**Product**
A punch former: a hand-turned spindle fixture for the surface grinder. It grinds punches round, flat-sided or with radii, and dresses matching arcs into the wheel.

**Who needs it**
Toolrooms that make and repair press punches in ones and twos, and have a surface grinder but no profile grinder.

**Work**
- Holds standard round blanks of 4 to 30 mm. Long tails pass right through when centred.
- Sets any blank at least 10 mm off centre.
- Locks for 2, 3, 4, 6, 8 and 12 equal sides, repeating within 1 arc minute. Any other angle can be read to 1 degree and held.
- Rocks between two adjustable limits.
- Dresses wheels up to 200 mm across, from 40 mm convex to 90 mm concave radius, with bought diamonds on 10 mm shanks.

**Size and fit**
- Stands on a magnetic chuck, or takes two M8 table bolts 86 mm apart.
- Footprint within 120 x 95 mm; axis no more than 90 mm above the chuck.
- Length within 215 mm without the dresser; mass within 9 kg with it.

**Loads and handling**
- Grinding force up to 100 N at the work, which may yield 0.005 mm; 30 N at the diamond.
- A hand may push the handle with 100 N against a stop or lock.
- Turns freely with under 10 N at the handle. The lock releases with a pull under 25 N and stays released.
- Grinding grit and coolant, every day, for years.

**Business**
- 300 a year, in small batches. A premium tool: accuracy comes before cost.
- Made by a precision machine shop. It has no undercutting blades for its lathes, and the volume won't carry patterns or dies.

**Design reasoning**

**1. What the brief really loads**

The work overhangs its bearing, so tilt matters more than strength. With the layout below, 100 N at the work holder's end acts 88.5 mm from the bearing's middle: 8.9 N m. At the diamond, 30 N acts at 198.5 mm: 6.0 N m. A 100 N hand on a 47 mm crank gives 4.7 N m, which the index lock and the stops must hold.

The diamond's load also acts 138.5 mm in front of the base, a tipping moment of 4.2 N m. The fixture stands by itself, but the chuck or the bolts must hold it while it works.

**2. One upright and one short bearing**

The spindle's journal, the bearing and the index ring all fit within a 32 mm upright on a 17 mm base.

- *A plain bearing* as long as the upright loses on tilt. Even 0.005 mm of play over 32 mm grows to 0.015 mm at the holder's end, three times the allowance.
- *A pair of 50 x 80 x 16 angular contact bearings* is 19 mm longer than the bearing chosen. That adds about 1.7 kg of steel (104 x 116 x 19 mm less the bore) and takes the fixture to 9.1 kg, over the limit. Its preload also depends on the clamping here.
- *A crossed roller bearing*, 50 x 80 x 13, takes tilt in one row and comes sealed and preloaded. It wins.

The cap clamps the outer ring against a rib. The index ring clamps the inner ring through a spacer. Each has 0.2 mm of air behind it, because the bearing may be 0.12 mm narrow and the clamps must still bear on the rings.

**3. Base and upright are two plates**

One solid L would start as an 83 x 108 x 133 mm block of 9.4 kg; the two plates start at 4.2 kg. A casting needs a pattern. Two M8 screws and two dowels join them. The dowels have 0.03 mm of play in the base, so that the spindle can be trued to the base's sides before tightening.

The axis lies 81 mm above the chuck. The grip of the 47 mm crank sweeps a radius of 55.5 mm and clears the chuck by 25.5 mm. The fingers closed round it need about 25 mm, which is too close to call safe: it has to be tried with a large gloved hand, and the crank shortened if that touches. A 62 mm crank would leave 10.5 mm and trap them.

The crank's pinch screw lies 27 mm from the axis, where the crank is wide enough to sink its head. Tightened to 4 kN, it acts 26 mm from the bridge behind the axle's hole, and the neck lies 53 mm from that bridge, so each jaw presses on the neck with about 2 kN. With friction of 0.1 the two jaws hold 6.7 N m on the 17 mm radius, against the hand's 4.7.

**4. Holding work: a sliding V**

A collet centres well, but needs a set of sizes and can't offset the work. A 90 degree V-block sliding across the head does both.

- The work's centre lies 0.707 diameters above the apex, so centring 4 to 30 mm takes 18.4 mm. The slide travels 25 mm, and every size can go at least 12.5 mm off centre to one side.
- A ring clamp hooks into the block's flanks and presses the work down with an M6 screw. There are two pairs of grooves, because one pair can't serve the whole range.
- A disc spring under the M8 lock screw keeps the slackened block on its ledges while it is tapped to an indicator.
- An M5 screw in the head's side locks the block against the far wall. It is needed because the dresser covers the M8 screw.
- The bore is 30.2 mm through spindle, index ring and hub.

**5. Indexing: 24 gaps**

Twenty-four is the smallest number that 2, 3, 4, 6, 8 and 12 all divide. A tapered plunger seats on both flanks of a gap and stays clear of its root, so wear lets it sink deeper and brings no play. What remains is the piston's 0.005 mm in its hardened liner. With tilt this is about 0.005 mm at 37.75 mm radius, or 27 arc seconds each way.

The flanks lean 15 degrees. At 4.7 N m they carry 125 N. With friction of 0.1 the taper pushes the plunger out with 20 N, against 11 N of spring and about 24 N of friction in the liner, so it stays in.

To park it, the knob is pulled 5 mm and turned 90 degrees. A cross pin drops into a notch, which leaves the nose 1 mm clear of the ring.

**6. Limits and odd angles**

Two dogs clamp anywhere round a T-groove in the head. A 10 mm stop pin slides into their path; at its middle click it enters a dog's notch and holds any angle. The dial is engraved in degrees.

The T-groove would need an undercutting blade. Instead its rear lip is a separate ring, shrunk on with 0.04 mm of interference.

**7. Dressing**

A cranked arm takes the work's place in the V and carries the diamond upright; the tip's height above or below the axis sets the arc's radius. The diamond stands 110 mm in front of the V-block, so a wheel of 100 mm radius can't reach the block. For large concave arcs the diamond is reversed and the spindle turned over.

**8. Grit and coolant**

Felt rings between the upright and the head, and between the upright and the dial, are squeezed from 3 to 2.2 mm. Each is backed only at its rim, to limit drag. O-rings seal the plunger. Two ball oilers feed the bearing and the index teeth.

**Making it at 300 a year**

- *Base and V-block*: tool steel O1, milled, hardened and ground; the V-block's flanks are lapped to the guideway.
- *Spindle, index ring, spacer, lip ring, stop pin*: O1, turned, hardened and ground. Grooves suit stock blades, and the index gaps run out beside the spigot.
- *Plunger*: O1, turned; piston and nose are induction hardened and ground.
- *Upright*: 42CrMo4 plate bought at 30 HRC. With no quench after machining, its reamed holes keep their size.
- *Dial, bearing cap, guide bush*: C45, turned. The bush's inner O-ring groove, in a 5.2 mm bore, still needs an undercutting blade; the ring must move to a 6.6 mm step at the end of the 7 mm spring bore, under a washer.
- *Crank*: C45, milled. The saw slit runs from the eye into the axle's hole, so that the pinch screw can close the eye.
- *Grip and knob*: free-cutting steel, turned. The grip's axle is 42CrMo4, also turned.
- *Plunger spring*: coiled from spring steel.
- *Dresser arm*: C45 plate, plasma-cut and milled; its shank is hardened and ground.
- *Ring clamp, dogs and nuts*: 42CrMo4, milled.
- *Nameplate and felts*: laser-cut.
- *Bought*: bearing, liner, oilers, O-rings, ball plunger, disc spring, pins, diamond and screws. The clamp screw is a fully threaded M6 x 40, as it runs up to 36 mm into the ring.

**Order of assembly**

1. Dowel and screw the upright to the base; press in liner and oilers.
2. Slide in the bearing, screw on its cap, lay in the front felt.
3. Shrink the lip ring onto the spindle and slide the spindle in from the front.
4. Fit spacer, index ring, rear felt and dial from behind.
5. Build the plunger group aside, insert it and secure it with its screw; fit stop pin and ball plunger.
6. Feed the dog nuts through the window in the head; fit the dogs.
7. Fit slide nut, side screw, V-block, disc spring and lock screw.
8. Fit crank, grip and nameplate, then ring clamp, arm and diamond.

**Check against the brief**

| Target | Verdict |
|---|---|
| Blanks 4 to 30 mm, tails through | Met; 30.2 mm bore |
| 10 mm off centre | Met; 12.5 mm at the least favourable size |
| Listed equal sides | Met; 24 places |
| Repeats within 1 arc minute | To be tested; play gives 27 arc seconds each way, gap spacing comes on top |
| Other angles | Met; degree scale, held by pin and dog |
| Adjustable rocking limits | Met; two dogs |
| 200 mm wheels, 40 convex to 90 concave | Met; with the slide at its low end, 51.5 - 11.5 mm of tip gives 40 convex and, reversed, 71.5 + 18.5 mm gives 90 concave, but the full range also needs 30 and 100 mm shanks besides the 60 mm one supplied |
| Chuck, M8 bolts at 86 mm | Met; flat steel base, 9 mm holes 86 mm apart |
| Footprint, axis height | Met; 108 x 83 mm of 120 x 95, 81 mm of 90 |
| Length, mass | Met; 194.7 mm of 215, about 7.4 kg of 9 |
| 0.005 mm yield at 100 N | To be tested; the bearing alone is estimated at 0.003 mm, and head, upright and joints must be worked out to fit the other 0.002 |
| 30 N at the diamond | Not shown; by the same estimate the bearing yields 0.0045 mm there, and the arm's bending has to be added |
| Hand load of 100 N | To be tested; the crank's pinch is estimated to hold 6.7 N m against 4.7 |
| Under 10 N to turn | Without the dresser, to be tested; 10 N on the 47 mm crank gives 0.47 N m, and felt drag decides. With it, missed: swung level at the slide's low end, the weight of arm, block and crank takes about 0.57 N m, or 12 N. The arm needs a counterweight |
| Release under 25 N, stays released | Spring needs 18 N at full lift; O-ring drag to be tested. Parking: met, nose 1 mm clear |
| Grit and coolant | To be tested |
| Premium cost | Not costed |

**Trade-offs I accept**

- One bearing is softer at the diamond than at the work, so dressing cuts must stay light. Whether the brief's 30 N is light enough stays open.
- Nothing feeds the V-block back and forth; it is tapped.
- Held by pin and dog, the spindle has about 4 arc minutes of total play (0.06 mm at 54.4 mm), so the plunger is the accurate lock.
- A thick punch set off centre can't enter the bore. It has 53.5 mm behind the V-block's front face.

design.py (build123d, millimetres) builds the pieces and their assembly, and ends with product, the parts list, where each made piece names the folder of its shop programs. Its other words: bodies: what moves as one, the first standing still; joins: how the copies of a body hold; joints: a tree, each at 0 in the pose drawn; after: joints that move first; holds_by: the pair that keeps a setting, or hand, or load; stops: copies that meet at the end of a range; followers: pushed along until they touch; springs: their two ends; order: each copy with the way it comes from, and how far; show: about six seconds of the product at work; comes_out: pulls right out; yearly: how many are made in a year; spec: the ratings, loads, sizes and flows of such a product; turn: leaves its place by turning. Part 1 of 2:

FILE: design.py
"""Punch former: a hand-turned indexing spindle for the surface grinder, with its wheel-dressing arm."""
from math import asin, cos, degrees, radians, sin, sqrt, tan

from build123d import *


# Round the spindle, z runs along it from the upright's front face to the crank, and y is up.
M2, M3, M4, M5, M6, M8 = 2, 3, 4, 5, 6, 8
PITCH = {M2: 0.4, M3: 0.5, M4: 0.7, M5: 0.8, M6: 1, M8: 1.25}  # ISO 261 coarse
CORE = {M2: 1.6, M3: 2.5, M4: 3.3, M5: 4.2, M6: 5, M8: 6.8}
CLEAR = {M2: 2.4, M3: 3.4, M4: 4.5, M5: 5.5, M8: 9}  # ISO 273 medium
CBORE = {M4: 8, M5: 9.5, M8: 14}
SINK_D = 6.7  # ISO 10642 M3
THREAD_RELIEF = {M4: (2.9, 1.5), M8: (6, 2.5)}  # DIN 76: diameter, width
RUN_OUT = 3  # pitches of core hole under a blind thread
REAM_STOCK, REAM_RUN_OUT = 0.2, 1
PLAY, LAPPED, TIGHT, SHRINK, EDGE = 0.03, 0.005, 0.01, 0.04, 0.5

# Base
BASE_L, BASE_W, BASE_T, BASE_FRONT, BASE_EDGE = 83, 108, 17, 50, 1
BOLT_HOLES = [(-14, y) for y in (-43, 43)]  # for M8 table bolts
FOOT_SCREWS, FOOT_DOWELS = (-38, 38), (-22, 22)
FOOT_CBORE, FOOT_THREAD, DOWEL_D, DOWEL_L = 9, 14, 6, 20

# Upright
CENTRE = 81
UP_W, UP_T, UP_BEVEL, UP_EDGE = 104, 32, 10, 0.8
UP_TOP, UP_FOOT = UP_W / 2, BASE_T - CENTRE
BEVEL_R = (UP_W - UP_BEVEL) / sqrt(2)
PLATE_L, PLATE_W, PLATE_T, PLATE_R, PLATE_THREAD = 62, 26, 0.76, 1, 4
PLATE_SHIFT = UP_BEVEL / 2  # centred on the top flat
PLATE_HOLES = [(u, v) for u in (-10, 10) for v in (-28, 28)]

# Crossed roller bearing, sealed and preloaded by its maker; both rings slide on by hand and are clamped endwise
BRG_D, BRG_OD, BRG_W = 50, 80, 13
RIB_D, RIB_W, SHOULDER_D, SPACER_ID, SPACER_T, ROOM_D = 74, 2, 56, 50.3, 2.5, 80
CAP_D, CAP_T, CAP_BORE, CAP_CIRCLE, CAP_SCREWS, CAP_THREAD = 95.5, 3.5, 68, 87, 8, 7.5
NIP = 0.2  # air behind the cap and the index ring, more than the 0.12 that a bearing may lack in width
FELT_OD, FELT_ID, FELT_T, FELT_SEAT = 84, 70, 3, 1.7  # soft oiled felt, squeezed by a quarter
FRONT_FELT_OD, FRONT_FELT_ID = 72, 60
OILER_D, OILER_L, OIL_WAY = 6, 7, 3  # DIN 3410 F
JOURNAL_D, RACE_D = BRG_D - LAPPED, (BRG_D + BRG_OD) / 2  # ISO 286 fits h5 and H6
RIB_Z = CAP_T + BRG_W
ROOM_Z = RIB_Z + RIB_W
CAP_ANGLES = [(k + 0.5) * 360 / CAP_SCREWS for k in range(CAP_SCREWS)]
FACE_GAP = 0.5

# Spindle
HEAD_D, HEAD_Z, BORE = 92, -45, 30.2  # the bore passes work of 30
WAY_W, LIP_W = 40, 32
WAY_Z, LIP_Z, FLOOR_Z = -38.5, -32.5, -25
GROOVE_Z, GROOVE_W = -11, 5.5
TEE_W, TEE_IN, TEE_OUT = 11, 36.5, 43
WINDOW_R, WINDOW_W, WINDOW_ANGLE = 40, 7, 20  # lets the dog nuts in
FACE_HOLES, FACE_THREAD = [(x, y) for x in (-30, 30) for y in (-23, 23)], 9
TRAVEL = 25  # of the V-block
TRAVEL_Y, TRAVEL_Z = -13, (WAY_Z + LIP_Z) / 2
TRAVEL_HOLE = 7
TRAVEL_THREAD, TRAVEL_SCREW, LIP_GAP, LIP_GAP_R = 10, 30, 11, 3.5
RIM_Z, TEE_FRONT, TEE_BACK = GROOVE_Z - GROOVE_W / 2, GROOVE_Z - TEE_W / 2, GROOVE_Z + TEE_W / 2
UNDERCUT, LIP_RING_T = (TEE_W - GROOVE_W) / 2, -FACE_GAP - RIM_Z - GROOVE_W

# Index ring
INDEX_D, INDEX_T, TEETH, TEETH_W, GAP_DEPTH, GAP_R = 78, 9, 24, 7.5, 4.5, 2
REGISTER, SPIGOT_D = 2, 66  # the register is a push fit on the journal's end
INDEX_CIRCLE, INDEX_SCREWS, INDEX_DOWEL = 41, range(0, 360, 60), 210
INDEX_CBORE, INDEX_THREAD, KEY_D, KEY_L = 4.5, 8.5, 4, 12
INDEX_Z = RIB_Z + SPACER_T
TAIL_Z = INDEX_Z + REGISTER - NIP

# Dial and hub
DIAL_D, DIAL_FACE_D, DIAL_RIM_Z, DIAL_Z = 86, 68, 33.5, 37
DIAL_CIRCLE, DIAL_SCREWS, DIAL_CBORE = 58, (30, 90, 150, 270), 5.5
HUB_D, HUB_Z, NECK_D = 40, 65, 34
TICK_DEPTH, TICK_LONG, TICK_FIFTH, TICK_SHORT = 0.3, 6, 4, 2
DIAL_SEAT_Z, DIAL_BACK_Z = INDEX_Z + INDEX_T, UP_T + FACE_GAP
DIAL_BOSS_Z = DIAL_SEAT_Z - 1.2
DIAL_SLOPE = (DIAL_Z - DIAL_RIM_Z) / ((DIAL_D - DIAL_FACE_D) / 2)

# Crank
CRANK_R, CRANK_T, CRANK_END_D, SLIT_W = 47, 13, 16, 1.2  # leaves room for fingers between grip and chuck
SLIT_END = CRANK_R  # runs into the axle's hole, so that the pinch screw can close the eye
PINCH_Y, CRANK_SET_ANGLE = -27, 155
PINCH_SEAT, CRANK_SET_L, SET_POCKET_D = 8.5, 4, 3.2
GRIP_L, GRIP_ROOT_D, GRIP_END_D, GRIP_EDGE, GRIP_FLOAT = 38, 13, 17, 1, 0.2
AXLE_D, AXLE_PLAY, AXLE_HEAD_D, AXLE_HEAD, AXLE_STUD = 10, 0.08, 12, 4, 12
AXLE_SLOT_W, AXLE_SLOT = 1.6, 2
AXLE_L = GRIP_L + GRIP_FLOAT
END_Z = HUB_Z + CRANK_T

# Index plunger; heights are radii from the spindle's axis
PLUNGER_Z, PLUNGER_ANGLE, PLUNGER_LIFT = 22.5, 135, 5
NOSE_D, NOSE_ANGLE, NOSE_R, NOSE_HOLE = 4.5, 15, 36.5, 7.8  # too slim to cam out, too blunt to stick
LINER_D, LINER_L, LINER_R = 12, 12, 42  # a hardened jig bush, to which the piston is lapped
PISTON_D, STEM_D, STEM_STUD = 8, 5, 5.5
LEAD_D, LEAD_ANGLE = 4.4, 15  # the stem's lead-in for its O-ring, ISO 3601-2
BUSH_D, BUSH_TOP, BUSH_BORE, BUSH_EYE, LIFT_BORE = 10, 79, 7, 5.2, 8.2
BUSH_SLOT_W, BUSH_SLOT, BUSH_REST = 2.5, 5, 1
CROSS_D, CROSS_ID, CROSS_R = 2, 1.2, 75.5
CORD, GLAND_W, GLAND_DEPTH, STEM_SEAL_R, BUSH_SEAL_R = 1, 1.5, 0.8, 72, 63.5  # O-rings 5 x 1 and 10 x 1
KEEPER_R, KEEPER_L, KEEPER_IN, KEEPER_HOLE = 58.5, 12, 1.5, 5.2
KEEPER_CBORE = PLUNGER_Z - LINER_D / 2 + KEEPER_IN - KEEPER_L
KEEPER_CLEAR = KEEPER_CBORE + RUN_OUT * PITCH[M5]  # the thread starts behind the screw's plain neck, ISO 4762
SPRING = {"wire": 0.7, "outer": 6.7, "active_coils": 9, "free_length": 25, "fitted_length": 16}
KNOB_D, KNOB_H, KNOB_NECK, KNOB_R, KNOB_THREAD = 17, 7, 3, 80, 6.6
PISTON_R = NOSE_R + (PISTON_D - LAPPED - NOSE_D) / 2 / tan(radians(NOSE_ANGLE))
LEAD_R = KNOB_R - (STEM_D - LEAD_D) / 2 / tan(radians(LEAD_ANGLE))
PISTON_TOP = BUSH_R = LINER_R + LINER_L
BUSH_L, BUSH_SEAT_L, SPRING_ROOM = BUSH_TOP - BUSH_R, BEVEL_R - BUSH_R, SPRING["fitted_length"]
PARKED = BUSH_TOP - BUSH_REST + CROSS_D / 2 - CROSS_R
OILERS = (CAP_T + BRG_W / 2, PLUNGER_Z)  # to the bearing's oil groove and to the index teeth

# Stop pin and dogs
PIN_D, PIN_L, PIN_AT, PIN_STROKE = 10, 44, 38.5, 10
PIN_CLICKS = (0, 6, PIN_STROKE)  # between the dogs, locked in a dog's notch, withdrawn
WAIST_D, CLICK_W, CLICK = 6.4, 2, 0.3
BALL_D, DETENT_Z, DETENT_L, DETENT_SUNK = 2.5, 19, 9, 0.9  # a ball plunger M4, its ball 0.8 proud when free
BALL_X = PIN_AT + (WAIST_D + BALL_D) / 2 - CLICK
CLICK_GROOVES = [PIN_L - UP_T + DETENT_Z - stroke for stroke in PIN_CLICKS]
WAIST_FROM, WAIST_TO = min(CLICK_GROOVES) - M4 / 2, max(CLICK_GROOVES) + M4 / 2
DOG_R, DOG_W, DOG_ANGLE, NOTCH_W, NOTCH_R = 56, 16, 36, PIN_D, 49
DOGS = (185, -5)
NUT_T, NUT_W, NUT_ANGLE = 5, 10, 20
LUG_W, LUG_R, LUG_GAP, LUG_FILLET = 5.2, 40, 15.2, 2.8

# V-block and its nut; y is counted from the apex of the V
APEX = -9
V_L, V_TOP, V_BOTTOM = 40, 18, -26
RELIEF_W, RELIEF = 2, 1.5  # root of the 90 degree V, for work of 4 to 30
FLANK_GROOVES, FLANK_W, FLANK_DEPTH = (2, -11), 5, 3.5
LOCK_Y, LOCK_CBORE_D, LOCK_CBORE = -15, 16.5, 13
DISC_D, DISC_ID, DISC_T, DISC_H = 16, 8.2, 0.9, 1  # DIN 2093 A16, 1.25 high when free, 1 kN as fitted
PEGS, PEG_D, PEG_L, PEG_SEAT = [(-8, -4), (8, -4)], 5, 20, 12  # dowels that pass the side lock's push to the block
SLIDE_TOP, SLIDE_BOTTOM, SLIDE_NECK, SLIDE_T, SLIDE_PLAY = 14, -25, 5.5, 12, 0.4
SLIDE_ROOT_R, POCKET_DEPTH, POCKET_R = 3.5, 2, 2.8
POCKET_L, POCKET_X = TRAVEL + M5, (SLIDE_PLAY - LIP_W) / 2 + POCKET_DEPTH
V_Z = WAY_Z - V_L

# Ring clamp; in the upper grooves its centre is level with the V-block's top
RING_D, RING_ID, RING_W, RING_Z, CLAMP_SCREW = 60, 48, 20, -61.5, 40
HOOK_T, HOOK_GAP, HOOK_R, CROWN_T, CROWN_R = 4.6, 34, 2.5, 9, 12
HOOK_Y = FLANK_GROOVES[0] + FLANK_W / 2 - V_TOP

# Dresser arm; x is counted from the V-block's end and z from the apex of the V
ARM_L, ARM_W, ARM_TOP, ARM_DECK, ARM_SOLE = 130, 25, 21, -30, -50
ARM_BROW, ARM_SWEEP, ARM_KNEE, ARM_RISE = 20, 75, 40, 36
SHANK_L, SHANK_KEEL = 36, 3
ARM_HEEL = ARM_SOLE + ARM_KNEE * tan(radians(ARM_RISE))
DIAMOND_X, DIAMOND_D, DIAMOND_OUT, DIAMOND_CONE, SPOT_D, SPOT_DEPTH = -110, 10, 44, 5, 18, 1
DIAMOND_L, DIAMOND_SCREW = 60, 12  # the whole range, R48 convex to R100 concave, also takes shanks of 30 and 100
SET_Z = (ARM_DECK + ARM_SOLE) / 2

PLUNGER_AXIS = Pos(0, 0, PLUNGER_Z) * Rot(0, 0, PLUNGER_ANGLE) * Rot(0, 90, 0)
CRANK_SET = Rot(0, 0, CRANK_SET_ANGLE) * Pos(HUB_D / 2, 0, CRANK_T / 2) * Rot(0, 90, 0)
FROM_ZERO = (Align.CENTER, Align.CENTER, Align.MIN)
BELOW = (Align.CENTER, Align.MAX)


def polar(r, angle):
    return r * cos(radians(angle)), r * sin(radians(angle))


def on_circle(d, angles):
    return [polar(d / 2, a) for a in angles]


def half_section(*points):
    """The section of a turned piece, from (radius, z) corners."""
    with BuildSketch(Plane.XZ) as section:
        with BuildLine():
            Polyline(*points, close=True)
        make_face()
    return section.sketch


def sector(inner, outer, angle):
    with BuildSketch() as section:
        with BuildLine():
            rim = ThreePointArc(polar(outer, -angle / 2), (outer, 0), polar(outer, angle / 2))
            seat = ThreePointArc(polar(inner, angle / 2), (inner, 0), polar(inner, -angle / 2))
            Line(rim @ 1, seat @ 0)
            Line(seat @ 1, rim @ 0)
        make_face()
    return section.sketch


def tick(start, end):
    """An engraved 60 degree line between two points of a face that looks up."""
    half = TICK_DEPTH * tan(radians(30))
    run = Vector(end) - Vector(start)
    with BuildSketch(Plane(start, x_dir=(0, 0, 1), z_dir=(run.X, run.Y, 0))) as vee:
        Polygon((-TICK_DEPTH, 0), (TICK_DEPTH, -2 * half), (TICK_DEPTH, 2 * half), align=None)
    return Solid.extrude(vee.sketch.face(), run)


def tapped_hole(size, depth):
    Hole(size / 2, depth)
    Hole(CORE[size] / 2, depth + RUN_OUT * PITCH[size])


def reamed_hole(d, depth):
    Hole(d / 2, depth)
    Hole(round(d - REAM_STOCK, 1) / 2, depth + REAM_RUN_OUT)


def thread_relief(size, z):
    d, width = THREAD_RELIEF[size]
    return half_section((d / 2, z), (size / 2, z), (size / 2, z + width), (d / 2, z + width))


def nose_radius(r):
    return NOSE_D / 2 + (r - NOSE_R) * tan(radians(NOSE_ANGLE))


def index_gap():
    """One gap; its flanks lie on the plunger's nose, which stays clear of the root."""
    root, mouth = INDEX_D / 2 - GAP_DEPTH, INDEX_D / 2 + GAP_DEPTH
    with BuildSketch() as gap:
        Polygon((root, nose_radius(root)), (root, -nose_radius(root)), (mouth, -nose_radius(mouth)),
                (mouth, nose_radius(mouth)), align=None)
        fillet(gap.vertices().group_by(Axis.X)[0], GAP_R)
    return gap.sketch


def make_base():
    with BuildPart() as base:
        with Locations((BASE_L / 2 - BASE_FRONT, 0)):
            Box(BASE_L, BASE_W, BASE_T, align=FROM_ZERO)
        chamfer(base.edges().group_by(Axis.Z)[-1], BASE_EDGE)
        with Locations(*BOLT_HOLES):
            Hole(CLEAR[M8] / 2)
        with Locations(*[(UP_T / 2, y) for y in FOOT_DOWELS]):
            Hole((DOWEL_D + PLAY) / 2)  # leaves room to true the spindle to the base's sides
        with Locations(*[Pos(UP_T / 2, y) * Rot(180, 0, 0) for y in FOOT_SCREWS]):
            CounterBoreHole(CLEAR[M8] / 2, CBORE[M8] / 2, FOOT_CBORE)
    return base.part


def upright_outline():
    with BuildSketch() as outline:
        with Locations((0, UP_TOP)):
            Rectangle(UP_W, UP_TOP - UP_FOOT, align=BELOW)
        chamfer(outline.vertices().group_by(Axis.Y)[-1].sort_by(Axis.X)[0], UP_BEVEL)
    return outline.sketch


def make_upright():
    with BuildPart() as upright:
        extrude(upright_outline(), UP_T)
        chamfer(upright.edges().filter_by(Plane.XY), UP_EDGE)
        # the cap's recess, the bearing's seat and rib, the index ring's room and the rear felt's ledge
        revolve(half_section(
            (0, 0), ((CAP_D + EDGE) / 2, 0), ((CAP_D + EDGE) / 2, CAP_T + NIP), (BRG_OD / 2 + EDGE, CAP_T + NIP),
            (BRG_OD / 2, CAP_T + NIP + EDGE), (BRG_OD / 2, RIB_Z), (RIB_D / 2, RIB_Z), (RIB_D / 2, ROOM_Z), (ROOM_D / 2, ROOM_Z),
            (ROOM_D / 2, UP_T - FELT_SEAT), (FELT_OD / 2, UP_T - FELT_SEAT), (FELT_OD / 2, UP_T), (0, UP_T)),
            Axis.Z, mode=Mode.SUBTRACT)
        with Locations(*[Pos(x, y, CAP_T + NIP) * Rot(180, 0, 0) for x, y in on_circle(CAP_CIRCLE, CAP_ANGLES)]):
            tapped_hole(M3, CAP_THREAD)
        with Locations(*[Pos(UP_W / 2, 0, z) * Rot(0, 90, 0) for z in OILERS]):
            reamed_hole(OILER_D - 2 * TIGHT, OILER_L)
            Hole(OIL_WAY / 2, (UP_W - RIB_D) / 2)
        # seat of the plunger's liner and bush, and the screw that keeps the bush
        with Locations(PLUNGER_AXIS * Pos(0, 0, BEVEL_R)):
            CounterBoreHole(NOSE_HOLE / 2, (LINER_D - TIGHT) / 2, BEVEL_R - LINER_R, BEVEL_R - NOSE_R)
            CounterSinkHole(NOSE_HOLE / 2, LINER_D / 2 + EDGE, LINER_D, 90)
        with Locations(Pos(*polar(KEEPER_R, PLUNGER_ANGLE)) * Rot(180, 0, 0)):
            CounterBoreHole(M5 / 2, CBORE[M5] / 2, KEEPER_CBORE, PLUNGER_Z)
            Hole(CLEAR[M5] / 2, KEEPER_CLEAR)
        # stop pin and its detent
        with Locations((PIN_AT, PIN_AT)):
            Hole(PIN_D / 2)
        with Locations(Pos(UP_W / 2, PIN_AT, DETENT_Z) * Rot(0, 90, 0)):
            Hole(M4 / 2, UP_W / 2 - PIN_AT)
        with Locations(*[Pos(x, UP_FOOT, UP_T / 2) * Rot(90, 0, 0) for x in FOOT_SCREWS]):
            tapped_hole(M8, FOOT_THREAD)
        with Locations(*[Pos(x, UP_FOOT, UP_T / 2) * Rot(90, 0, 0) for x in FOOT_DOWELS]):
            reamed_hole(DOWEL_D, DOWEL_L / 2)  # tight on an m6 pin
        with Locations(*[Pos(PLATE_SHIFT + v, UP_TOP, UP_T / 2 + u) * Rot(-90, 0, 0) for u, v in PLATE_HOLES]):
            tapped_hole(M2, PLATE_THREAD)
        add(tick((0, DIAL_D / 2, UP_T), (0, UP_TOP, UP_T)), mode=Mode.SUBTRACT)  # the dial's index line
    return upright.part


def make_nameplate():
    with BuildPart() as plate:
        with BuildSketch():
            RectangleRounded(PLATE_W, PLATE_L, PLATE_R)
            with Locations(*PLATE_HOLES):
                Circle(CLEAR[M2] / 2, mode=Mode.SUBTRACT)
        extrude(amount=PLATE_T)
    return plate.part


def make_felt_seal():
    return make_tube(FELT_OD, FELT_ID, FELT_T)


def make_front_felt():
    return make_tube(FRONT_FELT_OD, FRONT_FELT_ID, FELT_T)


def make_bearing_cap():
    """Clamps the bearing's outer ring; its ledge squeezes only the front felt's rim, so that this drags little."""
    with BuildPart() as cap:
        revolve(half_section(
            (FRONT_FELT_OD / 2, 0), (CAP_D / 2, 0), (CAP_D / 2, CAP_T), (RIB_D / 2, CAP_T), (RIB_D / 2, CAP_T - FACE_GAP),
            (CAP_BORE / 2, CAP_T - FACE_GAP), (CAP_BORE / 2, FELT_SEAT), (FRONT_FELT_OD / 2, FELT_SEAT)), Axis.Z)
        with Locations(*[Pos(x, y) * Rot(180, 0, 0) for x, y in on_circle(CAP_CIRCLE, CAP_ANGLES)]):
            CounterSinkHole(CLEAR[M3] / 2, SINK_D / 2, counter_sink_angle=90)
    return cap.part


def window_outline():
    with BuildSketch() as outline:
        with BuildLine(mode=Mode.PRIVATE):
            arc = CenterArc((0, 0), WINDOW_R, 270 - WINDOW_ANGLE / 2, WINDOW_ANGLE)
        SlotArc(arc, WINDOW_W)
    return outline.sketch


def lip_gap_outline():
    with BuildSketch() as outline:
        with Locations(((LIP_GAP - WAY_W) / 2, TRAVEL_Y)):
            RectangleRounded(LIP_GAP, LIP_GAP, LIP_GAP_R)
    return outline.sketch


def make_spindle():
    with BuildPart() as spindle:
        revolve(half_section(
            (BORE / 2, HEAD_Z), (HEAD_D / 2, HEAD_Z), (HEAD_D / 2, RIM_Z), (TEE_OUT, RIM_Z), (TEE_OUT, TEE_FRONT),
            (TEE_IN, TEE_FRONT), (TEE_IN, TEE_BACK), ((SHOULDER_D + SHRINK) / 2, TEE_BACK), ((SHOULDER_D + SHRINK) / 2, CAP_T),
            (JOURNAL_D / 2, CAP_T), (JOURNAL_D / 2, TAIL_Z), (BORE / 2, TAIL_Z)), Axis.Z)
        rims = spindle.edges().filter_by(GeomType.CIRCLE).group_by(Axis.Z)
        chamfer([rims[end].sort_by(SortBy.RADIUS)[-1] for end in (0, -1)], EDGE)
        # guideway, lips and the slide nut's room
        for width, front, back in (WAY_W, HEAD_Z, WAY_Z), (LIP_W, WAY_Z, LIP_Z), (WAY_W, LIP_Z, FLOOR_Z):
            with Locations((0, 0, front)):
                Box(width, HEAD_D, back - front, align=FROM_ZERO, mode=Mode.SUBTRACT)
        extrude(Pos(0, 0, FLOOR_Z) * window_outline(), TEE_FRONT - FLOOR_Z, dir=(0, 0, 1), mode=Mode.SUBTRACT)
        with Locations(*[Pos(x, y, HEAD_Z) * Rot(180, 0, 0) for x, y in FACE_HOLES]):
            tapped_hole(M6, FACE_THREAD)
        # the travel screw's thread lies in the solid cheek, and its tip passes through a gap in the lip
        extrude(Pos(0, 0, WAY_Z) * lip_gap_outline(), LIP_Z - WAY_Z, mode=Mode.SUBTRACT)
        with Locations(Pos(-HEAD_D / 2, TRAVEL_Y, TRAVEL_Z) * Rot(0, -90, 0)):
            CounterBoreHole(M5 / 2, TRAVEL_HOLE / 2, (HEAD_D - WAY_W) / 2 - TRAVEL_THREAD, HEAD_D / 2)
        with Locations((0, 0, TAIL_Z)):
            with Locations(*on_circle(INDEX_CIRCLE, INDEX_SCREWS)):
                tapped_hole(M4, INDEX_THREAD)
            with Locations(polar(INDEX_CIRCLE / 2, INDEX_DOWEL)):
                Hole(KEY_D / 2, KEY_L / 2)  # tight on an m6 pin
    return spindle.part


def make_lip_ring():
    # the rear half of the dogs' T-groove, shrunk onto the head, as the lathe has no undercutting blade
    with BuildPart() as ring:
        Cylinder(HEAD_D / 2, LIP_RING_T, align=FROM_ZERO)
        chamfer(ring.edges().filter_by(GeomType.CIRCLE), EDGE)
        with Locations(Rot(180, 0, 0)):
            CounterBoreHole(SHOULDER_D / 2, TEE_OUT, UNDERCUT)
    return ring.part


def make_spacer():
    with BuildPart() as spacer:
        Cylinder(SHOULDER_D / 2, SPACER_T, align=FROM_ZERO)
        Hole(SPACER_ID / 2)
    return spacer.part


def make_index_ring():
    with BuildPart() as ring:
        revolve(half_section(
            (BRG_D / 2, 0), (INDEX_D / 2, 0), (INDEX_D / 2, TEETH_W), ((SPIGOT_D - PLAY) / 2, TEETH_W),
            ((SPIGOT_D - PLAY) / 2, INDEX_T), (BORE / 2, INDEX_T), (BORE / 2, REGISTER), (BRG_D / 2, REGISTER)), Axis.Z)
        gap = index_gap()
        with BuildSketch():
            with PolarLocations(0, TEETH):
                add(gap)
        extrude(amount=TEETH_W, mode=Mode.SUBTRACT)
        with Locations((0, 0, INDEX_T)):
            with Locations(*on_circle(INDEX_CIRCLE, INDEX_SCREWS)):
                CounterBoreHole(CLEAR[M4] / 2, CBORE[M4] / 2, INDEX_CBORE)
            with Locations(*on_circle(DIAL_CIRCLE, DIAL_SCREWS)):
                Hole(M5 / 2)
            with Locations(polar(INDEX_CIRCLE / 2, INDEX_DOWEL)):
                Hole((KEY_D + PLAY) / 2)
    return ring.part


def dial_ticks():
    """Start and end of each degree's tick within one index step."""
    for angle in range(360 // TEETH):
        length = TICK_SHORT if angle % 5 else TICK_FIFTH if angle else TICK_LONG
        yield [(*polar(DIAL_D / 2 - inward, angle), DIAL_RIM_Z + inward * DIAL_SLOPE) for inward in (-EDGE, length)]


def make_dial():
    with BuildPart() as dial:
        revolve(half_section(
            (BORE / 2, DIAL_SEAT_Z), (SPIGOT_D / 2, DIAL_SEAT_Z), (SPIGOT_D / 2, DIAL_BOSS_Z), (FELT_ID / 2, DIAL_BOSS_Z),
            (FELT_ID / 2, DIAL_BACK_Z), (DIAL_D / 2, DIAL_BACK_Z), (DIAL_D / 2, DIAL_RIM_Z), (DIAL_FACE_D / 2, DIAL_Z),
            (HUB_D / 2, DIAL_Z), (HUB_D / 2, HUB_Z), ((NECK_D - PLAY) / 2, HUB_Z), ((NECK_D - PLAY) / 2, END_Z),
            (BORE / 2, END_Z)), Axis.Z)
        with Locations(*[(x, y, DIAL_Z) for x, y in on_circle(DIAL_CIRCLE, DIAL_SCREWS)]):
            CounterBoreHole(CLEAR[M5] / 2, CBORE[M5] / 2, DIAL_CBORE)
        with Locations(Pos(0, 0, HUB_Z) * CRANK_SET):  # the crank's set screw keys into this pocket
            Hole(SET_POCKET_D / 2, CRANK_SET_L)
        ticks = [tick(*ends) for ends in dial_ticks()]
        with PolarLocations(0, TEETH):
            add(ticks, mode=Mode.SUBTRACT)
    return dial.part


def crank_outline():
    lean = (HUB_D - CRANK_END_D) / 2 / CRANK_R
    (x0, y0), (x1, y1) = [(d / 2 * sqrt(1 - lean**2), y - d / 2 * lean) for d, y in ((HUB_D, 0), (CRANK_END_D, -CRANK_R))]
    with BuildSketch() as outline:
        with BuildLine():
            ThreePointArc((x0, y0), (0, HUB_D / 2), (-x0, y0))
            Line((-x0, y0), (-x1, y1))
            ThreePointArc((-x1, y1), (0, -CRANK_R - CRANK_END_D / 2), (x1, y1))
            Line((x1, y1), (x0, y0))
        make_face()
    return outline.sketch


def make_crank():
    with BuildPart() as crank:
        with BuildSketch():
            add(crank_outline())
            Circle(NECK_D / 2, mode=Mode.SUBTRACT)
            Rectangle(SLIT_W, SLIT_END, align=BELOW, mode=Mode.SUBTRACT)
        extrude(amount=CRANK_T)
        with Locations((0, -CRANK_R)):
            Hole(M8 / 2)
        with Locations(Pos(HUB_D / 2, PINCH_Y, CRANK_T / 2) * Rot(0, 90, 0)):
            CounterBoreHole(CLEAR[M4] / 2, CBORE[M4] / 2, HUB_D / 2 - PINCH_SEAT, HUB_D / 2)
            Hole(M4 / 2)
        with Locations(CRANK_SET):
            Hole(M3 / 2, HUB_D - NECK_D)
    return crank.part


def make_grip():
    with BuildPart() as grip:
        revolve(half_section((0, 0), (GRIP_ROOT_D / 2, 0), (GRIP_END_D / 2, GRIP_L - GRIP_EDGE),
                             (GRIP_END_D / 2 - GRIP_EDGE, GRIP_L), (0, GRIP_L)), Axis.Z)
        with Locations((0, 0, GRIP_L)):
            CounterBoreHole(AXLE_D / 2, (AXLE_HEAD_D + EDGE) / 2, AXLE_HEAD + GRIP_FLOAT)
    return grip.part


def make_grip_axle():
    with BuildPart() as axle:
        revolve(half_section(
            (0, -AXLE_STUD), (M8 / 2, -AXLE_STUD), (M8 / 2, 0), ((AXLE_D - AXLE_PLAY) / 2, 0),
            ((AXLE_D - AXLE_PLAY) / 2, AXLE_L - AXLE_HEAD), (AXLE_HEAD_D / 2, AXLE_L - AXLE_HEAD),
            (AXLE_HEAD_D / 2, AXLE_L), (0, AXLE_L)), Axis.Z)
        chamfer(axle.edges().filter_by(GeomType.CIRCLE).sort_by(Axis.Z)[0], EDGE)
        revolve(thread_relief(M8, -THREAD_RELIEF[M8][1]), Axis.Z, mode=Mode.SUBTRACT)
        with Locations((0, 0, AXLE_L - AXLE_SLOT)):
            Box(AXLE_HEAD_D, AXLE_SLOT_W, AXLE_SLOT, align=FROM_ZERO, mode=Mode.SUBTRACT)
    return axle.part


def make_plunger():
    with BuildPart() as plunger:
        revolve(Pos(0, 0, -NOSE_R) * half_section(
            (0, NOSE_R), (NOSE_D / 2, NOSE_R), ((PISTON_D - LAPPED) / 2, PISTON_R),
            ((PISTON_D - LAPPED) / 2, PISTON_TOP), (STEM_D / 2, PISTON_TOP), (STEM_D / 2, LEAD_R), (LEAD_D / 2, KNOB_R),
            (M4 / 2, KNOB_R), (M4 / 2, KNOB_R + STEM_STUD), (0, KNOB_R + STEM_STUD)), Axis.Z)
        chamfer(plunger.edges().filter_by(GeomType.CIRCLE).sort_by(Axis.Z)[-1], EDGE)
        revolve(thread_relief(M4, KNOB_R - NOSE_R), Axis.Z, mode=Mode.SUBTRACT)
        with Locations(Pos(0, 0, CROSS_R - NOSE_R) * Rot(0, 90, 0)):
            Hole(CROSS_D / 2)  # H12, for a spring pin
    return plunger.part


def gland(root, mouth, r):
    """An O-ring's groove in the guide bush."""
    low, high = r - BUSH_R - GLAND_W / 2, r - BUSH_R + GLAND_W / 2
    return half_section((root, low), (mouth, low), (mouth, high), (root, high))


def make_guide_bush():
    with BuildPart() as bush:
        Cylinder((LINER_D - 2 * PLAY) / 2, BUSH_SEAT_L, align=FROM_ZERO)
        Cylinder(BUSH_D / 2, BUSH_L, align=FROM_ZERO)
        with Locations(Rot(180, 0, 0)):
            CounterBoreHole(BUSH_EYE / 2, BUSH_BORE / 2, SPRING_ROOM)
            Hole(LIFT_BORE / 2, PLUNGER_LIFT)
        revolve(gland(STEM_D / 2 + GLAND_DEPTH, STEM_D / 2, STEM_SEAL_R), Axis.Z, mode=Mode.SUBTRACT)
        revolve(gland(LINER_D / 2 - GLAND_DEPTH, LINER_D / 2, BUSH_SEAL_R), Axis.Z, mode=Mode.SUBTRACT)
        for angle, depth in (0, BUSH_SLOT), (90, BUSH_REST):  # lifted out of the slot, the cross pin parks in the notch
            with Locations(Pos(0, 0, BUSH_L - depth) * Rot(0, 0, angle)):
                Box(LINER_D, BUSH_SLOT_W, depth, align=FROM_ZERO, mode=Mode.SUBTRACT)
        with Locations(Pos(LINER_D / 2, 0, KEEPER_R - BUSH_R) * Rot(0, 90, 0)):  # the bush screw's tip stands in this hole
            Hole(KEEPER_HOLE / 2, LINER_D / 2)
    return bush.part


def make_knob():
    with BuildPart() as knob:
        with Locations((0, 0, KNOB_NECK)):
            Cylinder(KNOB_D / 2, KNOB_H, align=FROM_ZERO)  # knurled
        chamfer(knob.edges().filter_by(GeomType.CIRCLE), EDGE)
        Cylinder(BUSH_D / 2, KNOB_NECK, align=FROM_ZERO)
        with Locations(Rot(180, 0, 0)):
            tapped_hole(M4, KNOB_THREAD)
    return knob.part


def make_stop_pin():
    with BuildPart() as pin:
        Cylinder((PIN_D - PLAY) / 2, PIN_L, align=FROM_ZERO)
        chamfer(pin.edges().filter_by(GeomType.CIRCLE), EDGE)
        # the waist's shoulders meet the ball plunger's body, and its ball clicks into the grooves
        revolve(half_section((WAIST_D / 2, WAIST_FROM), (PIN_D, WAIST_FROM), (PIN_D, WAIST_TO), (WAIST_D / 2, WAIST_TO)),
                Axis.Z, mode=Mode.SUBTRACT)
        with BuildSketch(Plane.XZ):
            with Locations(*[(WAIST_D / 2, z) for z in CLICK_GROOVES]):
                Rectangle(2 * CLICK, CLICK_W)
        revolve(axis=Axis.Z, mode=Mode.SUBTRACT)
    return pin.part


def lug_outline():
    """The dog with the two lugs that run in the groove and take its nut along."""
    with BuildSketch() as gap:
        Circle(HEAD_D / 2)
        Rectangle(2 * HEAD_D, LUG_GAP, mode=Mode.INTERSECT)
        fillet(gap.edges().filter_by(Axis.X).vertices(), LUG_FILLET)
    with BuildSketch() as outline:
        add(sector(LUG_R, DOG_R, DOG_ANGLE))
        add(gap.sketch, mode=Mode.SUBTRACT)
    return outline.sketch


def make_stop_dog():
    with BuildPart() as dog:
        extrude(sector(HEAD_D / 2, DOG_R, DOG_ANGLE), DOG_W / 2, both=True)
        extrude(lug_outline(), LUG_W / 2, both=True)
        with Locations(Pos(NOTCH_R, 0) * Rot(0, 90, 0)):
            Box(DOG_W, NOTCH_W, DOG_R, align=FROM_ZERO, mode=Mode.SUBTRACT)
            Hole(CLEAR[M5] / 2)
    return dog.part


def make_dog_nut():
    with BuildPart() as nut:
        extrude(sector(TEE_OUT - NUT_T, TEE_OUT, NUT_ANGLE), NUT_W / 2, both=True)
        with Locations(Plane.YZ.offset(TEE_OUT)):
            Hole(M5 / 2)
    return nut.part


def make_v_block():
    with BuildPart() as block:
        with BuildSketch() as section:
            with Locations((0, V_TOP)):
                Rectangle(WAY_W - LAPPED, V_TOP - V_BOTTOM, align=BELOW)  # lapped to its guideway
            chamfer(section.vertices().group_by(Axis.Y)[-1], EDGE)  # clears the ring in the lower grooves
            Polygon((0, 0), (V_TOP, V_TOP), (-V_TOP, V_TOP), align=None, mode=Mode.SUBTRACT)
            Rectangle(RELIEF_W, 2 * RELIEF, mode=Mode.SUBTRACT)
            with Locations(*[(side * WAY_W / 2, y) for side in (-1, 1) for y in FLANK_GROOVES]):
                Rectangle(2 * FLANK_DEPTH, FLANK_W, mode=Mode.SUBTRACT)
        extrude(amount=V_L)
        seat_edges = block.edges().filter_by(Axis.Y).group_by(Axis.Z)[-1].group_by(Axis.X)
        chamfer(seat_edges[0] + seat_edges[-1], EDGE)  # clears the guideway's corners
        with Locations(Pos(0, LOCK_Y) * Rot(180, 0, 0)):
            CounterBoreHole(CLEAR[M8] / 2, LOCK_CBORE_D / 2, LOCK_CBORE)
        with Locations(*[Pos(x, y) * Rot(180, 0, 0) for x, y in PEGS]):
            CounterBoreHole((PEG_D + PLAY) / 2, CLEAR[M5] / 2, V_L - PEG_SEAT)
    return block.part


def slide_nut_outline():
    """Notched below the V, so that long work passes into the bore."""
    with BuildSketch() as outline:
        with Locations((0, SLIDE_TOP)):
            Rectangle(WAY_W - 2 * SLIDE_PLAY, SLIDE_TOP - SLIDE_BOTTOM, align=BELOW)
        with Locations((0, -RELIEF)):
            Polygon((0, 0), (V_TOP, V_TOP), (-V_TOP, V_TOP), align=None, mode=Mode.SUBTRACT)
        fillet(outline.vertices().sort_by_distance((0, 0, 0))[0], SLIDE_ROOT_R)
    return outline.sketch


def make_slide_nut():
    with BuildPart() as nut:
        extrude(slide_nut_outline(), SLIDE_T)
        with BuildSketch():
            Rectangle(WAY_W, HEAD_D)
            Rectangle(LIP_W - SLIDE_PLAY, HEAD_D, mode=Mode.SUBTRACT)
        extrude(amount=SLIDE_NECK, mode=Mode.SUBTRACT)
        # the travel screw's tip runs in this pocket; tightened on its floor, it locks the block against the far wall
        with BuildSketch(Plane.YZ.offset((SLIDE_PLAY - LIP_W) / 2)):
            with Locations((TRAVEL_Y - APEX, 0)):
                RectangleRounded(POCKET_L, 2 * SLIDE_NECK, POCKET_R)
        extrude(amount=POCKET_DEPTH, mode=Mode.SUBTRACT)
        with Locations((0, LOCK_Y)):
            Hole(M8 / 2)
        with Locations(*PEGS):
            Hole((PEG_D - 2 * TIGHT) / 2)
    return nut.part


def ring_outline(corner=HOOK_R):
    with BuildSketch() as opening:
        Circle(RING_ID / 2)
        with Locations((0, RING_D / 2 - CROWN_T)):
            Rectangle(RING_D, RING_D / 2 - CROWN_T, align=BELOW, mode=Mode.INTERSECT)
        fillet(opening.vertices().group_by(Axis.Y)[-1], CROWN_R)
        foot = WAY_W / 2 + HOOK_R
        Polygon((-RING_ID / 2, 0), (-foot, HOOK_Y), (foot, HOOK_Y), (RING_ID / 2, 0), align=None)
        fillet(opening.vertices().group_by(Axis.Y)[0], corner)
        Rectangle(HOOK_GAP, RING_D, align=BELOW)
    with BuildSketch() as outline:
        Circle(RING_D / 2)
        add(opening.sketch, mode=Mode.SUBTRACT)
        with Locations((0, HOOK_Y - HOOK_T)):
            Rectangle(RING_D, RING_D, align=BELOW, mode=Mode.SUBTRACT)
    return outline.sketch


def make_ring_clamp():
    with BuildPart() as ring:
        extrude(ring_outline(), RING_W / 2, both=True)
        with Locations(Pos(0, RING_D / 2) * Rot(-90, 0, 0)):
            Hole(M6 / 2, RING_D / 2)
    return ring.part


def arm_outline():
    sweep_x = -ARM_BROW - sqrt(ARM_SWEEP**2 - (ARM_SWEEP - ARM_TOP + ARM_DECK) ** 2)
    with BuildSketch() as outline:
        with BuildLine():
            Polyline((sweep_x, ARM_DECK), (-ARM_L, ARM_DECK), (-ARM_L, ARM_SOLE), (-ARM_KNEE, ARM_SOLE), (0, ARM_HEEL),
                     (0, SHANK_KEEL), (SHANK_L, SHANK_KEEL), (SHANK_L, ARM_TOP), (-ARM_BROW, ARM_TOP))
            RadiusArc((-ARM_BROW, ARM_TOP), (sweep_x, ARM_DECK), ARM_SWEEP)
        make_face()
        corners = outline.vertices()
        chamfer(corners.group_by(Axis.X)[0] + corners.group_by(Axis.Y)[-1], EDGE)  # the edges that a hand meets
    return outline.sketch


def make_dresser_arm():
    with BuildPart() as arm:
        extrude(Plane.XZ * arm_outline(), ARM_W / 2, both=True)
        with BuildSketch(Plane.YZ):  # the shank's flanks lie in the 90 degree V
            Rectangle(ARM_W, ARM_W)
            Polygon((0, 0), (ARM_W, ARM_W), (-ARM_W, ARM_W), align=None, mode=Mode.SUBTRACT)
        extrude(amount=SHANK_L, mode=Mode.SUBTRACT)
        with Locations((DIAMOND_X, 0, ARM_DECK)):  # 10 H7, for a standard dresser shank
            CounterBoreHole(DIAMOND_D / 2, SPOT_D / 2, SPOT_DEPTH)
        with Locations(Pos(-ARM_L, 0, SET_Z) * Rot(0, -90, 0)):
            Hole(M6 / 2, ARM_L + DIAMOND_X)
    return arm.part


def make_tube(outer, inner, length):
    with BuildPart() as tube:
        Cylinder(outer / 2, length, align=FROM_ZERO)
        Hole(inner / 2)
    return tube.part


def make_plunger_spring():
    return make_tube(SPRING["outer"], SPRING["outer"] - 2 * SPRING["wire"], SPRING["fitted_length"])


def make_disc_spring():
    with BuildPart() as disc:
        revolve(half_section((DISC_ID / 2, DISC_H - DISC_T), (DISC_D / 2, 0), (DISC_D / 2, DISC_T), (DISC_ID / 2, DISC_H)), Axis.Z)
    return disc.part


def make_detent_screw():
    with BuildPart() as screw:  # the ball plunger's body; its spring is inside
        add(make_set_screw(M4, DETENT_L))
        with Locations(Pos(0, 0, -DETENT_L) * Rot(180, 0, 0)):
            Hole((BALL_D + PLAY) / 2, BALL_D)
    return screw.part


def make_oiler():
    with BuildPart() as oiler:
        with Locations((0, 0, -OILER_L)):
            Cylinder(OILER_D / 2, OILER_L, align=FROM_ZERO)
        Hole(OIL_WAY / 2)
        with Locations((0, 0, -OILER_D / 3)):  # its sprung ball yields to the oil can
            Sphere(OILER_D / 3)
    return oiler.part


def make_o_ring(bore):
    return Torus((bore + CORD) / 2, CORD / 2)


def make_diamond():
    r = (DIAMOND_D - PLAY) / 2
    with BuildPart() as diamond:
        revolve(half_section((0, 0), (r, 0), (r, DIAMOND_L - DIAMOND_CONE), (EDGE, DIAMOND_L), (0, DIAMOND_L)), Axis.Z)
    return diamond.part


def make_dowel(d, length):
    with BuildPart() as dowel:
        Cylinder(d / 2, length, align=FROM_ZERO)
        chamfer(dowel.edges().filter_by(GeomType.CIRCLE), d / 10)
    return dowel.part


def make_cap_screw(d, length):
    head, key = {M4: (7, 3), M5: (8.5, 4), M6: (10, 5), M8: (13, 6)}[d]  # ISO 4762
    with BuildPart() as screw:
        revolve(half_section((0, -length), (d / 2, -length), (d / 2, 0), (head / 2, 0), (head / 2, d), (0, d)), Axis.Z)
        rims = screw.edges().filter_by(GeomType.CIRCLE).sort_by(Axis.Z)
        chamfer([rims[0], rims[-1]], d / 10)
        with BuildSketch(Plane.XY.offset(d)):
            RegularPolygon(key / 2, 6, major_radius=False)
        extrude(amount=-d / 2, mode=Mode.SUBTRACT)
    return screw.part


def make_sunk_screw(length):
    with BuildPart() as screw:  # ISO 10642 M3
        revolve(half_section((0, -length), (M3 / 2, -length), (M3 / 2, (M3 - SINK_D) / 2), (SINK_D / 2, 0), (0, 0)), Axis.Z)
        with BuildSketch():
            RegularPolygon(M3 / 3, 6, major_radius=False)
        extrude(amount=-M3 / 2, mode=Mode.SUBTRACT)
    return screw.part


def make_set_screw(d, length):
    with BuildPart() as screw:  # ISO 4026
        with Locations((0, 0, -length)):
            Cylinder(d / 2, length, align=FROM_ZERO)
        chamfer(screw.edges().sort_by(Axis.Z)[0], d / 10)
        with BuildSketch():
            RegularPolygon(d / 4, 6, major_radius=False)
        extrude(amount=-d / 2, mode=Mode.SUBTRACT)
    return screw.part


def make_plate_screw():
    d, length, head, height = 2, 4, 4, 1.6  # ISO 7045
    with BuildPart() as screw:
        revolve(half_section((0, -length), (d / 2, -length), (d / 2, 0), (head / 2, 0), (head / 2, height), (0, height)), Axis.Z)
        fillet(screw.edges().filter_by(GeomType.CIRCLE).sort_by(Axis.Z)[-1], height / 2)
        with BuildSketch(Plane.XY.offset(height)):
            Rectangle(d, d / 4)
            Rectangle(d / 4, d)
        extrude(amount=-height / 2, mode=Mode.SUBTRACT)
    return screw.part

if __name__ == "__main__":
    axis = Pos(0, 0, CENTRE) * Location(Plane.YZ)
    flip, along_x, against_x, along_y = Rot(180, 0, 0), Rot(0, 90, 0), Rot(0, -90, 0), Rot(-90, 0, 0)
    top = Pos(UP_T / 2, PLATE_SHIFT, CENTRE + UP_TOP)
    radial = axis * PLUNGER_AXIS
    detent = axis * Pos(0, PIN_AT, DETENT_Z) * along_x
    crank = axis * Pos(0, 0, HUB_Z)
    arm = Pos(V_Z, 0, CENTRE + APEX)
    dogs = [axis * Pos(0, 0, GROOVE_Z) * Rot(0, 0, angle) for angle in DOGS]
    lock = axis * Pos(0, APEX + LOCK_Y, V_Z + LOCK_CBORE) * flip
    m5x12 = make_cap_screw(M5, 12)
    assembly = Compound(children=[
        Location() * make_base(),  # Base-1
        axis * make_upright(),  # Upright-1
        *[Pos(UP_T / 2, y, FOOT_CBORE) * flip * make_cap_screw(M8, 20) for y in FOOT_SCREWS],  # Foot screw
        *[Pos(UP_T / 2, y, BASE_T - DOWEL_L / 2) * make_dowel(DOWEL_D, DOWEL_L) for y in FOOT_DOWELS],  # Foot dowel
        top * make_nameplate(),  # Nameplate-1
        *[top * Pos(u, v, PLATE_T) * make_plate_screw() for u, v in PLATE_HOLES],  # Plate screw
        *[axis * Pos(UP_W / 2, 0, z) * along_x * make_oiler() for z in OILERS],  # Oiler
        axis * Pos(0, 0, CAP_T) * make_tube(RACE_D, BRG_D, BRG_W),  # Bearing inner ring-1
        axis * Pos(0, 0, CAP_T) * make_tube(BRG_OD, RACE_D + 2 * PLAY, BRG_W),  # Bearing outer ring-1
        axis * make_bearing_cap(),  # Bearing cap-1
        *[axis * Pos(x, y) * flip * make_sunk_screw(10) for x, y in on_circle(CAP_CIRCLE, CAP_ANGLES)],  # Cap screw
        axis * Pos(0, 0, FELT_SEAT - FELT_T) * make_front_felt(),  # Front felt-1
        axis * Pos(0, 0, UP_T - FELT_SEAT) * make_felt_seal(),  # Felt seal-1
        axis * make_spindle(),  # Spindle-1
        axis * Pos(0, 0, RIM_Z + GROOVE_W) * make_lip_ring(),  # Lip ring-1
        axis * Pos(0, 0, RIB_Z) * make_spacer(),  # Spacer-1
        axis * Pos(0, 0, INDEX_Z) * make_index_ring(),  # Index ring-1
        axis * Pos(*polar(INDEX_CIRCLE / 2, INDEX_DOWEL), TAIL_Z - KEY_L / 2) * make_dowel(KEY_D, KEY_L),  # Index dowel-1
        *[axis * Pos(x, y, DIAL_SEAT_Z - INDEX_CBORE) * make_cap_screw(M4, 10)
          for x, y in on_circle(INDEX_CIRCLE, INDEX_SCREWS)],  # Index screw
        axis * make_dial(),  # Dial-1
        *[axis * Pos(x, y, DIAL_Z - DIAL_CBORE) * m5x12 for x, y in on_circle(DIAL_CIRCLE, DIAL_SCREWS)],  # Dial screw
        crank * make_crank(),  # Crank-1
        crank * Pos(PINCH_SEAT, PINCH_Y, CRANK_T / 2) * along_x * make_cap_screw(M4, 20),  # Pinch screw-1
        crank * CRANK_SET * make_set_screw(M3, CRANK_SET_L),  # Crank set screw-1
        axis * Pos(0, -CRANK_R, END_Z) * make_grip_axle(),  # Grip axle-1
        axis * Pos(0, -CRANK_R, END_Z + GRIP_FLOAT) * make_grip(),  # Grip-1
        radial * Pos(0, 0, LINER_R) * make_tube(LINER_D, PISTON_D, LINER_L),  # Liner-1
        radial * Pos(0, 0, NOSE_R) * make_plunger(),  # Plunger-1
        radial * Pos(0, 0, PISTON_TOP) * make_plunger_spring(),  # Plunger spring-1
        radial * Pos(0, 0, BUSH_R) * make_guide_bush(),  # Guide bush-1
        radial * Pos(0, 0, STEM_SEAL_R) * make_o_ring(STEM_D),  # Stem O-ring-1
        radial * Pos(0, 0, BUSH_SEAL_R) * make_o_ring(LINER_D - 2 * CORD),  # Bush O-ring-1
        radial * Pos(-BUSH_D / 2, 0, CROSS_R) * along_x * make_tube(CROSS_D, CROSS_ID, BUSH_D),  # Cross pin-1
        radial * Pos(0, 0, KNOB_R) * make_knob(),  # Knob-1
        axis * Pos(*polar(KEEPER_R, PLUNGER_ANGLE), KEEPER_CBORE) * flip * make_cap_screw(M5, KEEPER_L),  # Bush screw-1
        axis * Pos(PIN_AT, PIN_AT, UP_T - PIN_L) * make_stop_pin(),  # Stop pin-1
        detent * Pos(0, 0, BALL_X) * Sphere(BALL_D / 2),  # Detent ball-1
        detent * Pos(0, 0, UP_W / 2 - DETENT_SUNK) * make_detent_screw(),  # Detent screw-1
        *[place * make_stop_dog() for place in dogs],  # Stop dog
        *[place * make_dog_nut() for place in dogs],  # Dog nut
        *[place * Pos(NOTCH_R, 0) * along_x * m5x12 for place in dogs],  # Dog screw
        axis * Pos(0, APEX, V_Z) * make_v_block(),  # V-block-1
        axis * Pos(0, APEX, LIP_Z - SLIDE_NECK) * make_slide_nut(),  # Slide nut-1
        *[axis * Pos(x, APEX + y, WAY_Z - PEG_L / 2) * make_dowel(PEG_D, PEG_L) for x, y in PEGS],  # Slide dowel
        lock * make_disc_spring(),  # Disc spring-1
        lock * Pos(0, 0, DISC_H) * make_cap_screw(M8, 40),  # Lock screw-1
        axis * Pos(POCKET_X - TRAVEL_SCREW, TRAVEL_Y, TRAVEL_Z) * against_x * make_set_screw(M5, TRAVEL_SCREW),  # Travel screw-1
        axis * Pos(0, APEX + V_TOP, RING_Z) * make_ring_clamp(),  # Ring clamp-1
        axis * Pos(0, APEX + ARM_TOP + CLAMP_SCREW, RING_Z) * along_y * make_cap_screw(M6, CLAMP_SCREW),  # Clamp screw-1
        arm * make_dresser_arm(),  # Dresser arm-1
        arm * Pos(DIAMOND_X, 0, ARM_DECK + DIAMOND_OUT - DIAMOND_L) * make_diamond(),  # Diamond-1
        arm * Pos(DIAMOND_X - DIAMOND_D / 2 - DIAMOND_SCREW, 0, SET_Z) * against_x
        * make_set_screw(M6, DIAMOND_SCREW),  # Diamond screw-1
    ])


def copies(name, count):
    return [f"{name}-{n + 1}" for n in range(count)]


def made(folder, material, finish, *threads):
    return {"folder": folder, "material": material, "finish": finish, **({"threads": list(threads)} if threads else {})}


def thread(male, d, start, end):
    return {"male": male, "d": d, "pitch": PITCH[d], "from": start, "to": end}


def put(names, way, travel):
    return {"put": names, "from": way, "travel": travel}


def on_plunger(r):
    y, z = polar(r, PLUNGER_ANGLE)
    return [PLUNGER_Z, y, CENTRE + z]


def on_detent(y):
    return [DETENT_Z, y, CENTRE + PIN_AT]


TOOL_STEEL, C45, ALLOY, FREE_CUTTING = "tool steel O1", "steel C45", "alloy steel 42CrMo4", "free-cutting steel 11SMnPb30"
GROUND, SATIN, BLACK = "ground steel", "satin chrome", "blackened steel"
BEARING = {"bought": "crossed roller bearing CRBH 5013 UU T1 P2, 50 x 80 x 13, sealed and preloaded",
           "material": "bearing steel 100Cr6", "finish": GROUND}
DETENT = {"bought": "spring ball plunger M4 x 9, ball 2.5, stroke 0.8, 8.5 to 14 N", "material": "steel"}
FRONT, REAR, NEAR, FAR, UP, DOWN = [-1, 0, 0], [1, 0, 0], [0, -1, 0], [0, 1, 0], [0, 0, 1], [0, 0, -1]
OUTWARD = [0, *polar(1, PLUNGER_ANGLE)]
ON_AXIS = {"at": [0, 0, CENTRE], "axis": REAR}
DOGS_OVER = DOGS[0] - DOGS[1] - DOG_ANGLE  # the free arcs between the dogs
DOGS_UNDER = 360 - 2 * DOG_ANGLE - DOGS_OVER
DOG_REACH = DOG_ANGLE / 2 + degrees(asin(PIN_D / 2 / (PIN_AT * sqrt(2))))
SWING = (45 - DOGS[0] + DOG_REACH, 45 - DOGS[1] - DOG_REACH)  # where each dog meets the stop pin
RING_HOME, RING_OFF = RING_Z + RING_W / 2 - HEAD_Z, RING_Z + RING_W / 2 - V_Z
CLAMP_OFF = 360 * (V_TOP + RING_D / 2 - ARM_TOP) / PITCH[M6]
CLAMP_HOME = CLAMP_OFF - 360 * CLAMP_SCREW / PITCH[M6]
SIDE_LOCK_OFF = 360 * (POCKET_X + WAY_W / 2 + TRAVEL_THREAD) / PITCH[M5]

product = {
    "name": "Punch former grinding fixture",
    "yearly": 300,
    "pieces": {
        "Base": made("base", TOOL_STEEL, GROUND),
        "Upright": made("upright", ALLOY, SATIN),
        "Nameplate": made("nameplate", "aluminium 5052-H32", "aluminium"),
        "Felt seal": made("felt_seal", "felt", "grey felt"),
        "Spindle": made("spindle", TOOL_STEEL, GROUND),
        "Lip ring": made("lip_ring", TOOL_STEEL, GROUND),
        "Spacer": made("spacer", TOOL_STEEL, GROUND),
        "Index ring": made("index_ring", TOOL_STEEL, GROUND),
        "Dial": made("dial", C45, SATIN),
        "Crank": made("crank", C45, SATIN, thread(False, M8, [0, -CRANK_R, CRANK_T], [0, -CRANK_R, 0])),
        "Grip": made("grip", FREE_CUTTING, SATIN),
        "Grip axle": made("grip_axle", ALLOY, SATIN, thread(True, M8, [0, 0, 0], [0, 0, -AXLE_STUD])),
        "Plunger": made("plunger", TOOL_STEEL, GROUND,
                        thread(True, M4, [0, 0, KNOB_R - NOSE_R], [0, 0, KNOB_R - NOSE_R + STEM_STUD])),
        "Plunger spring": made("plunger_spring", "spring steel", "steel"),
        "Guide bush": made("guide_bush", C45, SATIN),
        "Knob": made("knob", FREE_CUTTING, "dark steel", thread(False, M4, [0, 0, 0], [0, 0, KNOB_THREAD])),
        "Stop pin": made("stop_pin", TOOL_STEEL, GROUND),
        "Bearing cap": made("bearing_cap", C45, BLACK),
        "Stop dog": made("stop_dog", ALLOY, BLACK),
        "Dog nut": made("dog_nut", ALLOY, BLACK),
        "V-block": made("v_block", TOOL_STEEL, GROUND),
        "Slide nut": made("slide_nut", ALLOY, BLACK),
        "Ring clamp": made("ring_clamp", ALLOY, BLACK),
        "Dresser arm": made("dresser_arm", C45, SATIN),
        "Front felt": made("front_felt", "felt", "grey felt"),
        "Bearing inner ring": BEARING,
        "Bearing outer ring": BEARING,
        "Diamond": {"bought": "single-point diamond dresser 10 x 60, 0.25 carat", "material": "steel", "finish": "chrome"},
        "Foot screw": {"bought": "ISO4762 M8x20"},
        "Foot dowel": {"bought": "ISO2338 6x20"},
        "Plate screw": {"bought": "ISO7045 M2x4", "finish": "zinc steel"},
        "Cap screw": {"bought": "ISO10642 M3x10", "finish": BLACK},
        "Oiler": {"bought": "press-in ball oiler DIN 3410 F, 6 x 7", "material": "steel", "finish": "zinc steel"},
        "Index dowel": {"bought": "ISO2338 4x12"},
        "Index screw": {"bought": "ISO4762 M4x10"},
        "Dial screw": {"bought": "ISO4762 M5x12", "finish": BLACK},
        "Pinch screw": {"bought": "ISO4762 M4x20", "finish": BLACK},
        "Crank set screw": {"bought": "ISO4026 M3x4", "finish": "zinc steel"},
        "Cross pin": {"bought": "spring pin ISO 8752 2 x 10", "material": "spring steel"},
        "Bush screw": {"bought": "ISO4762 M5x12", "finish": BLACK},
        "Liner": {"bought": "hardened jig bush JIS B 5201, 8 x 12 x 12", "material": "bearing steel 100Cr6", "finish": GROUND},
        "Stem O-ring": {"bought": "ORING 5x1", "material": "rubber NBR"},
        "Bush O-ring": {"bought": "ORING 10x1", "material": "rubber NBR"},
        "Detent ball": DETENT,
        "Detent screw": {**DETENT, "finish": BLACK, "threads": [thread(True, M4, [0, 0, 0], [0, 0, -DETENT_L])]},
        "Dog screw": {"bought": "ISO4762 M5x12", "finish": BLACK},
        "Slide dowel": {"bought": "hardened dowel pin ISO 8734 5 x 20", "material": "bearing steel 100Cr6"},
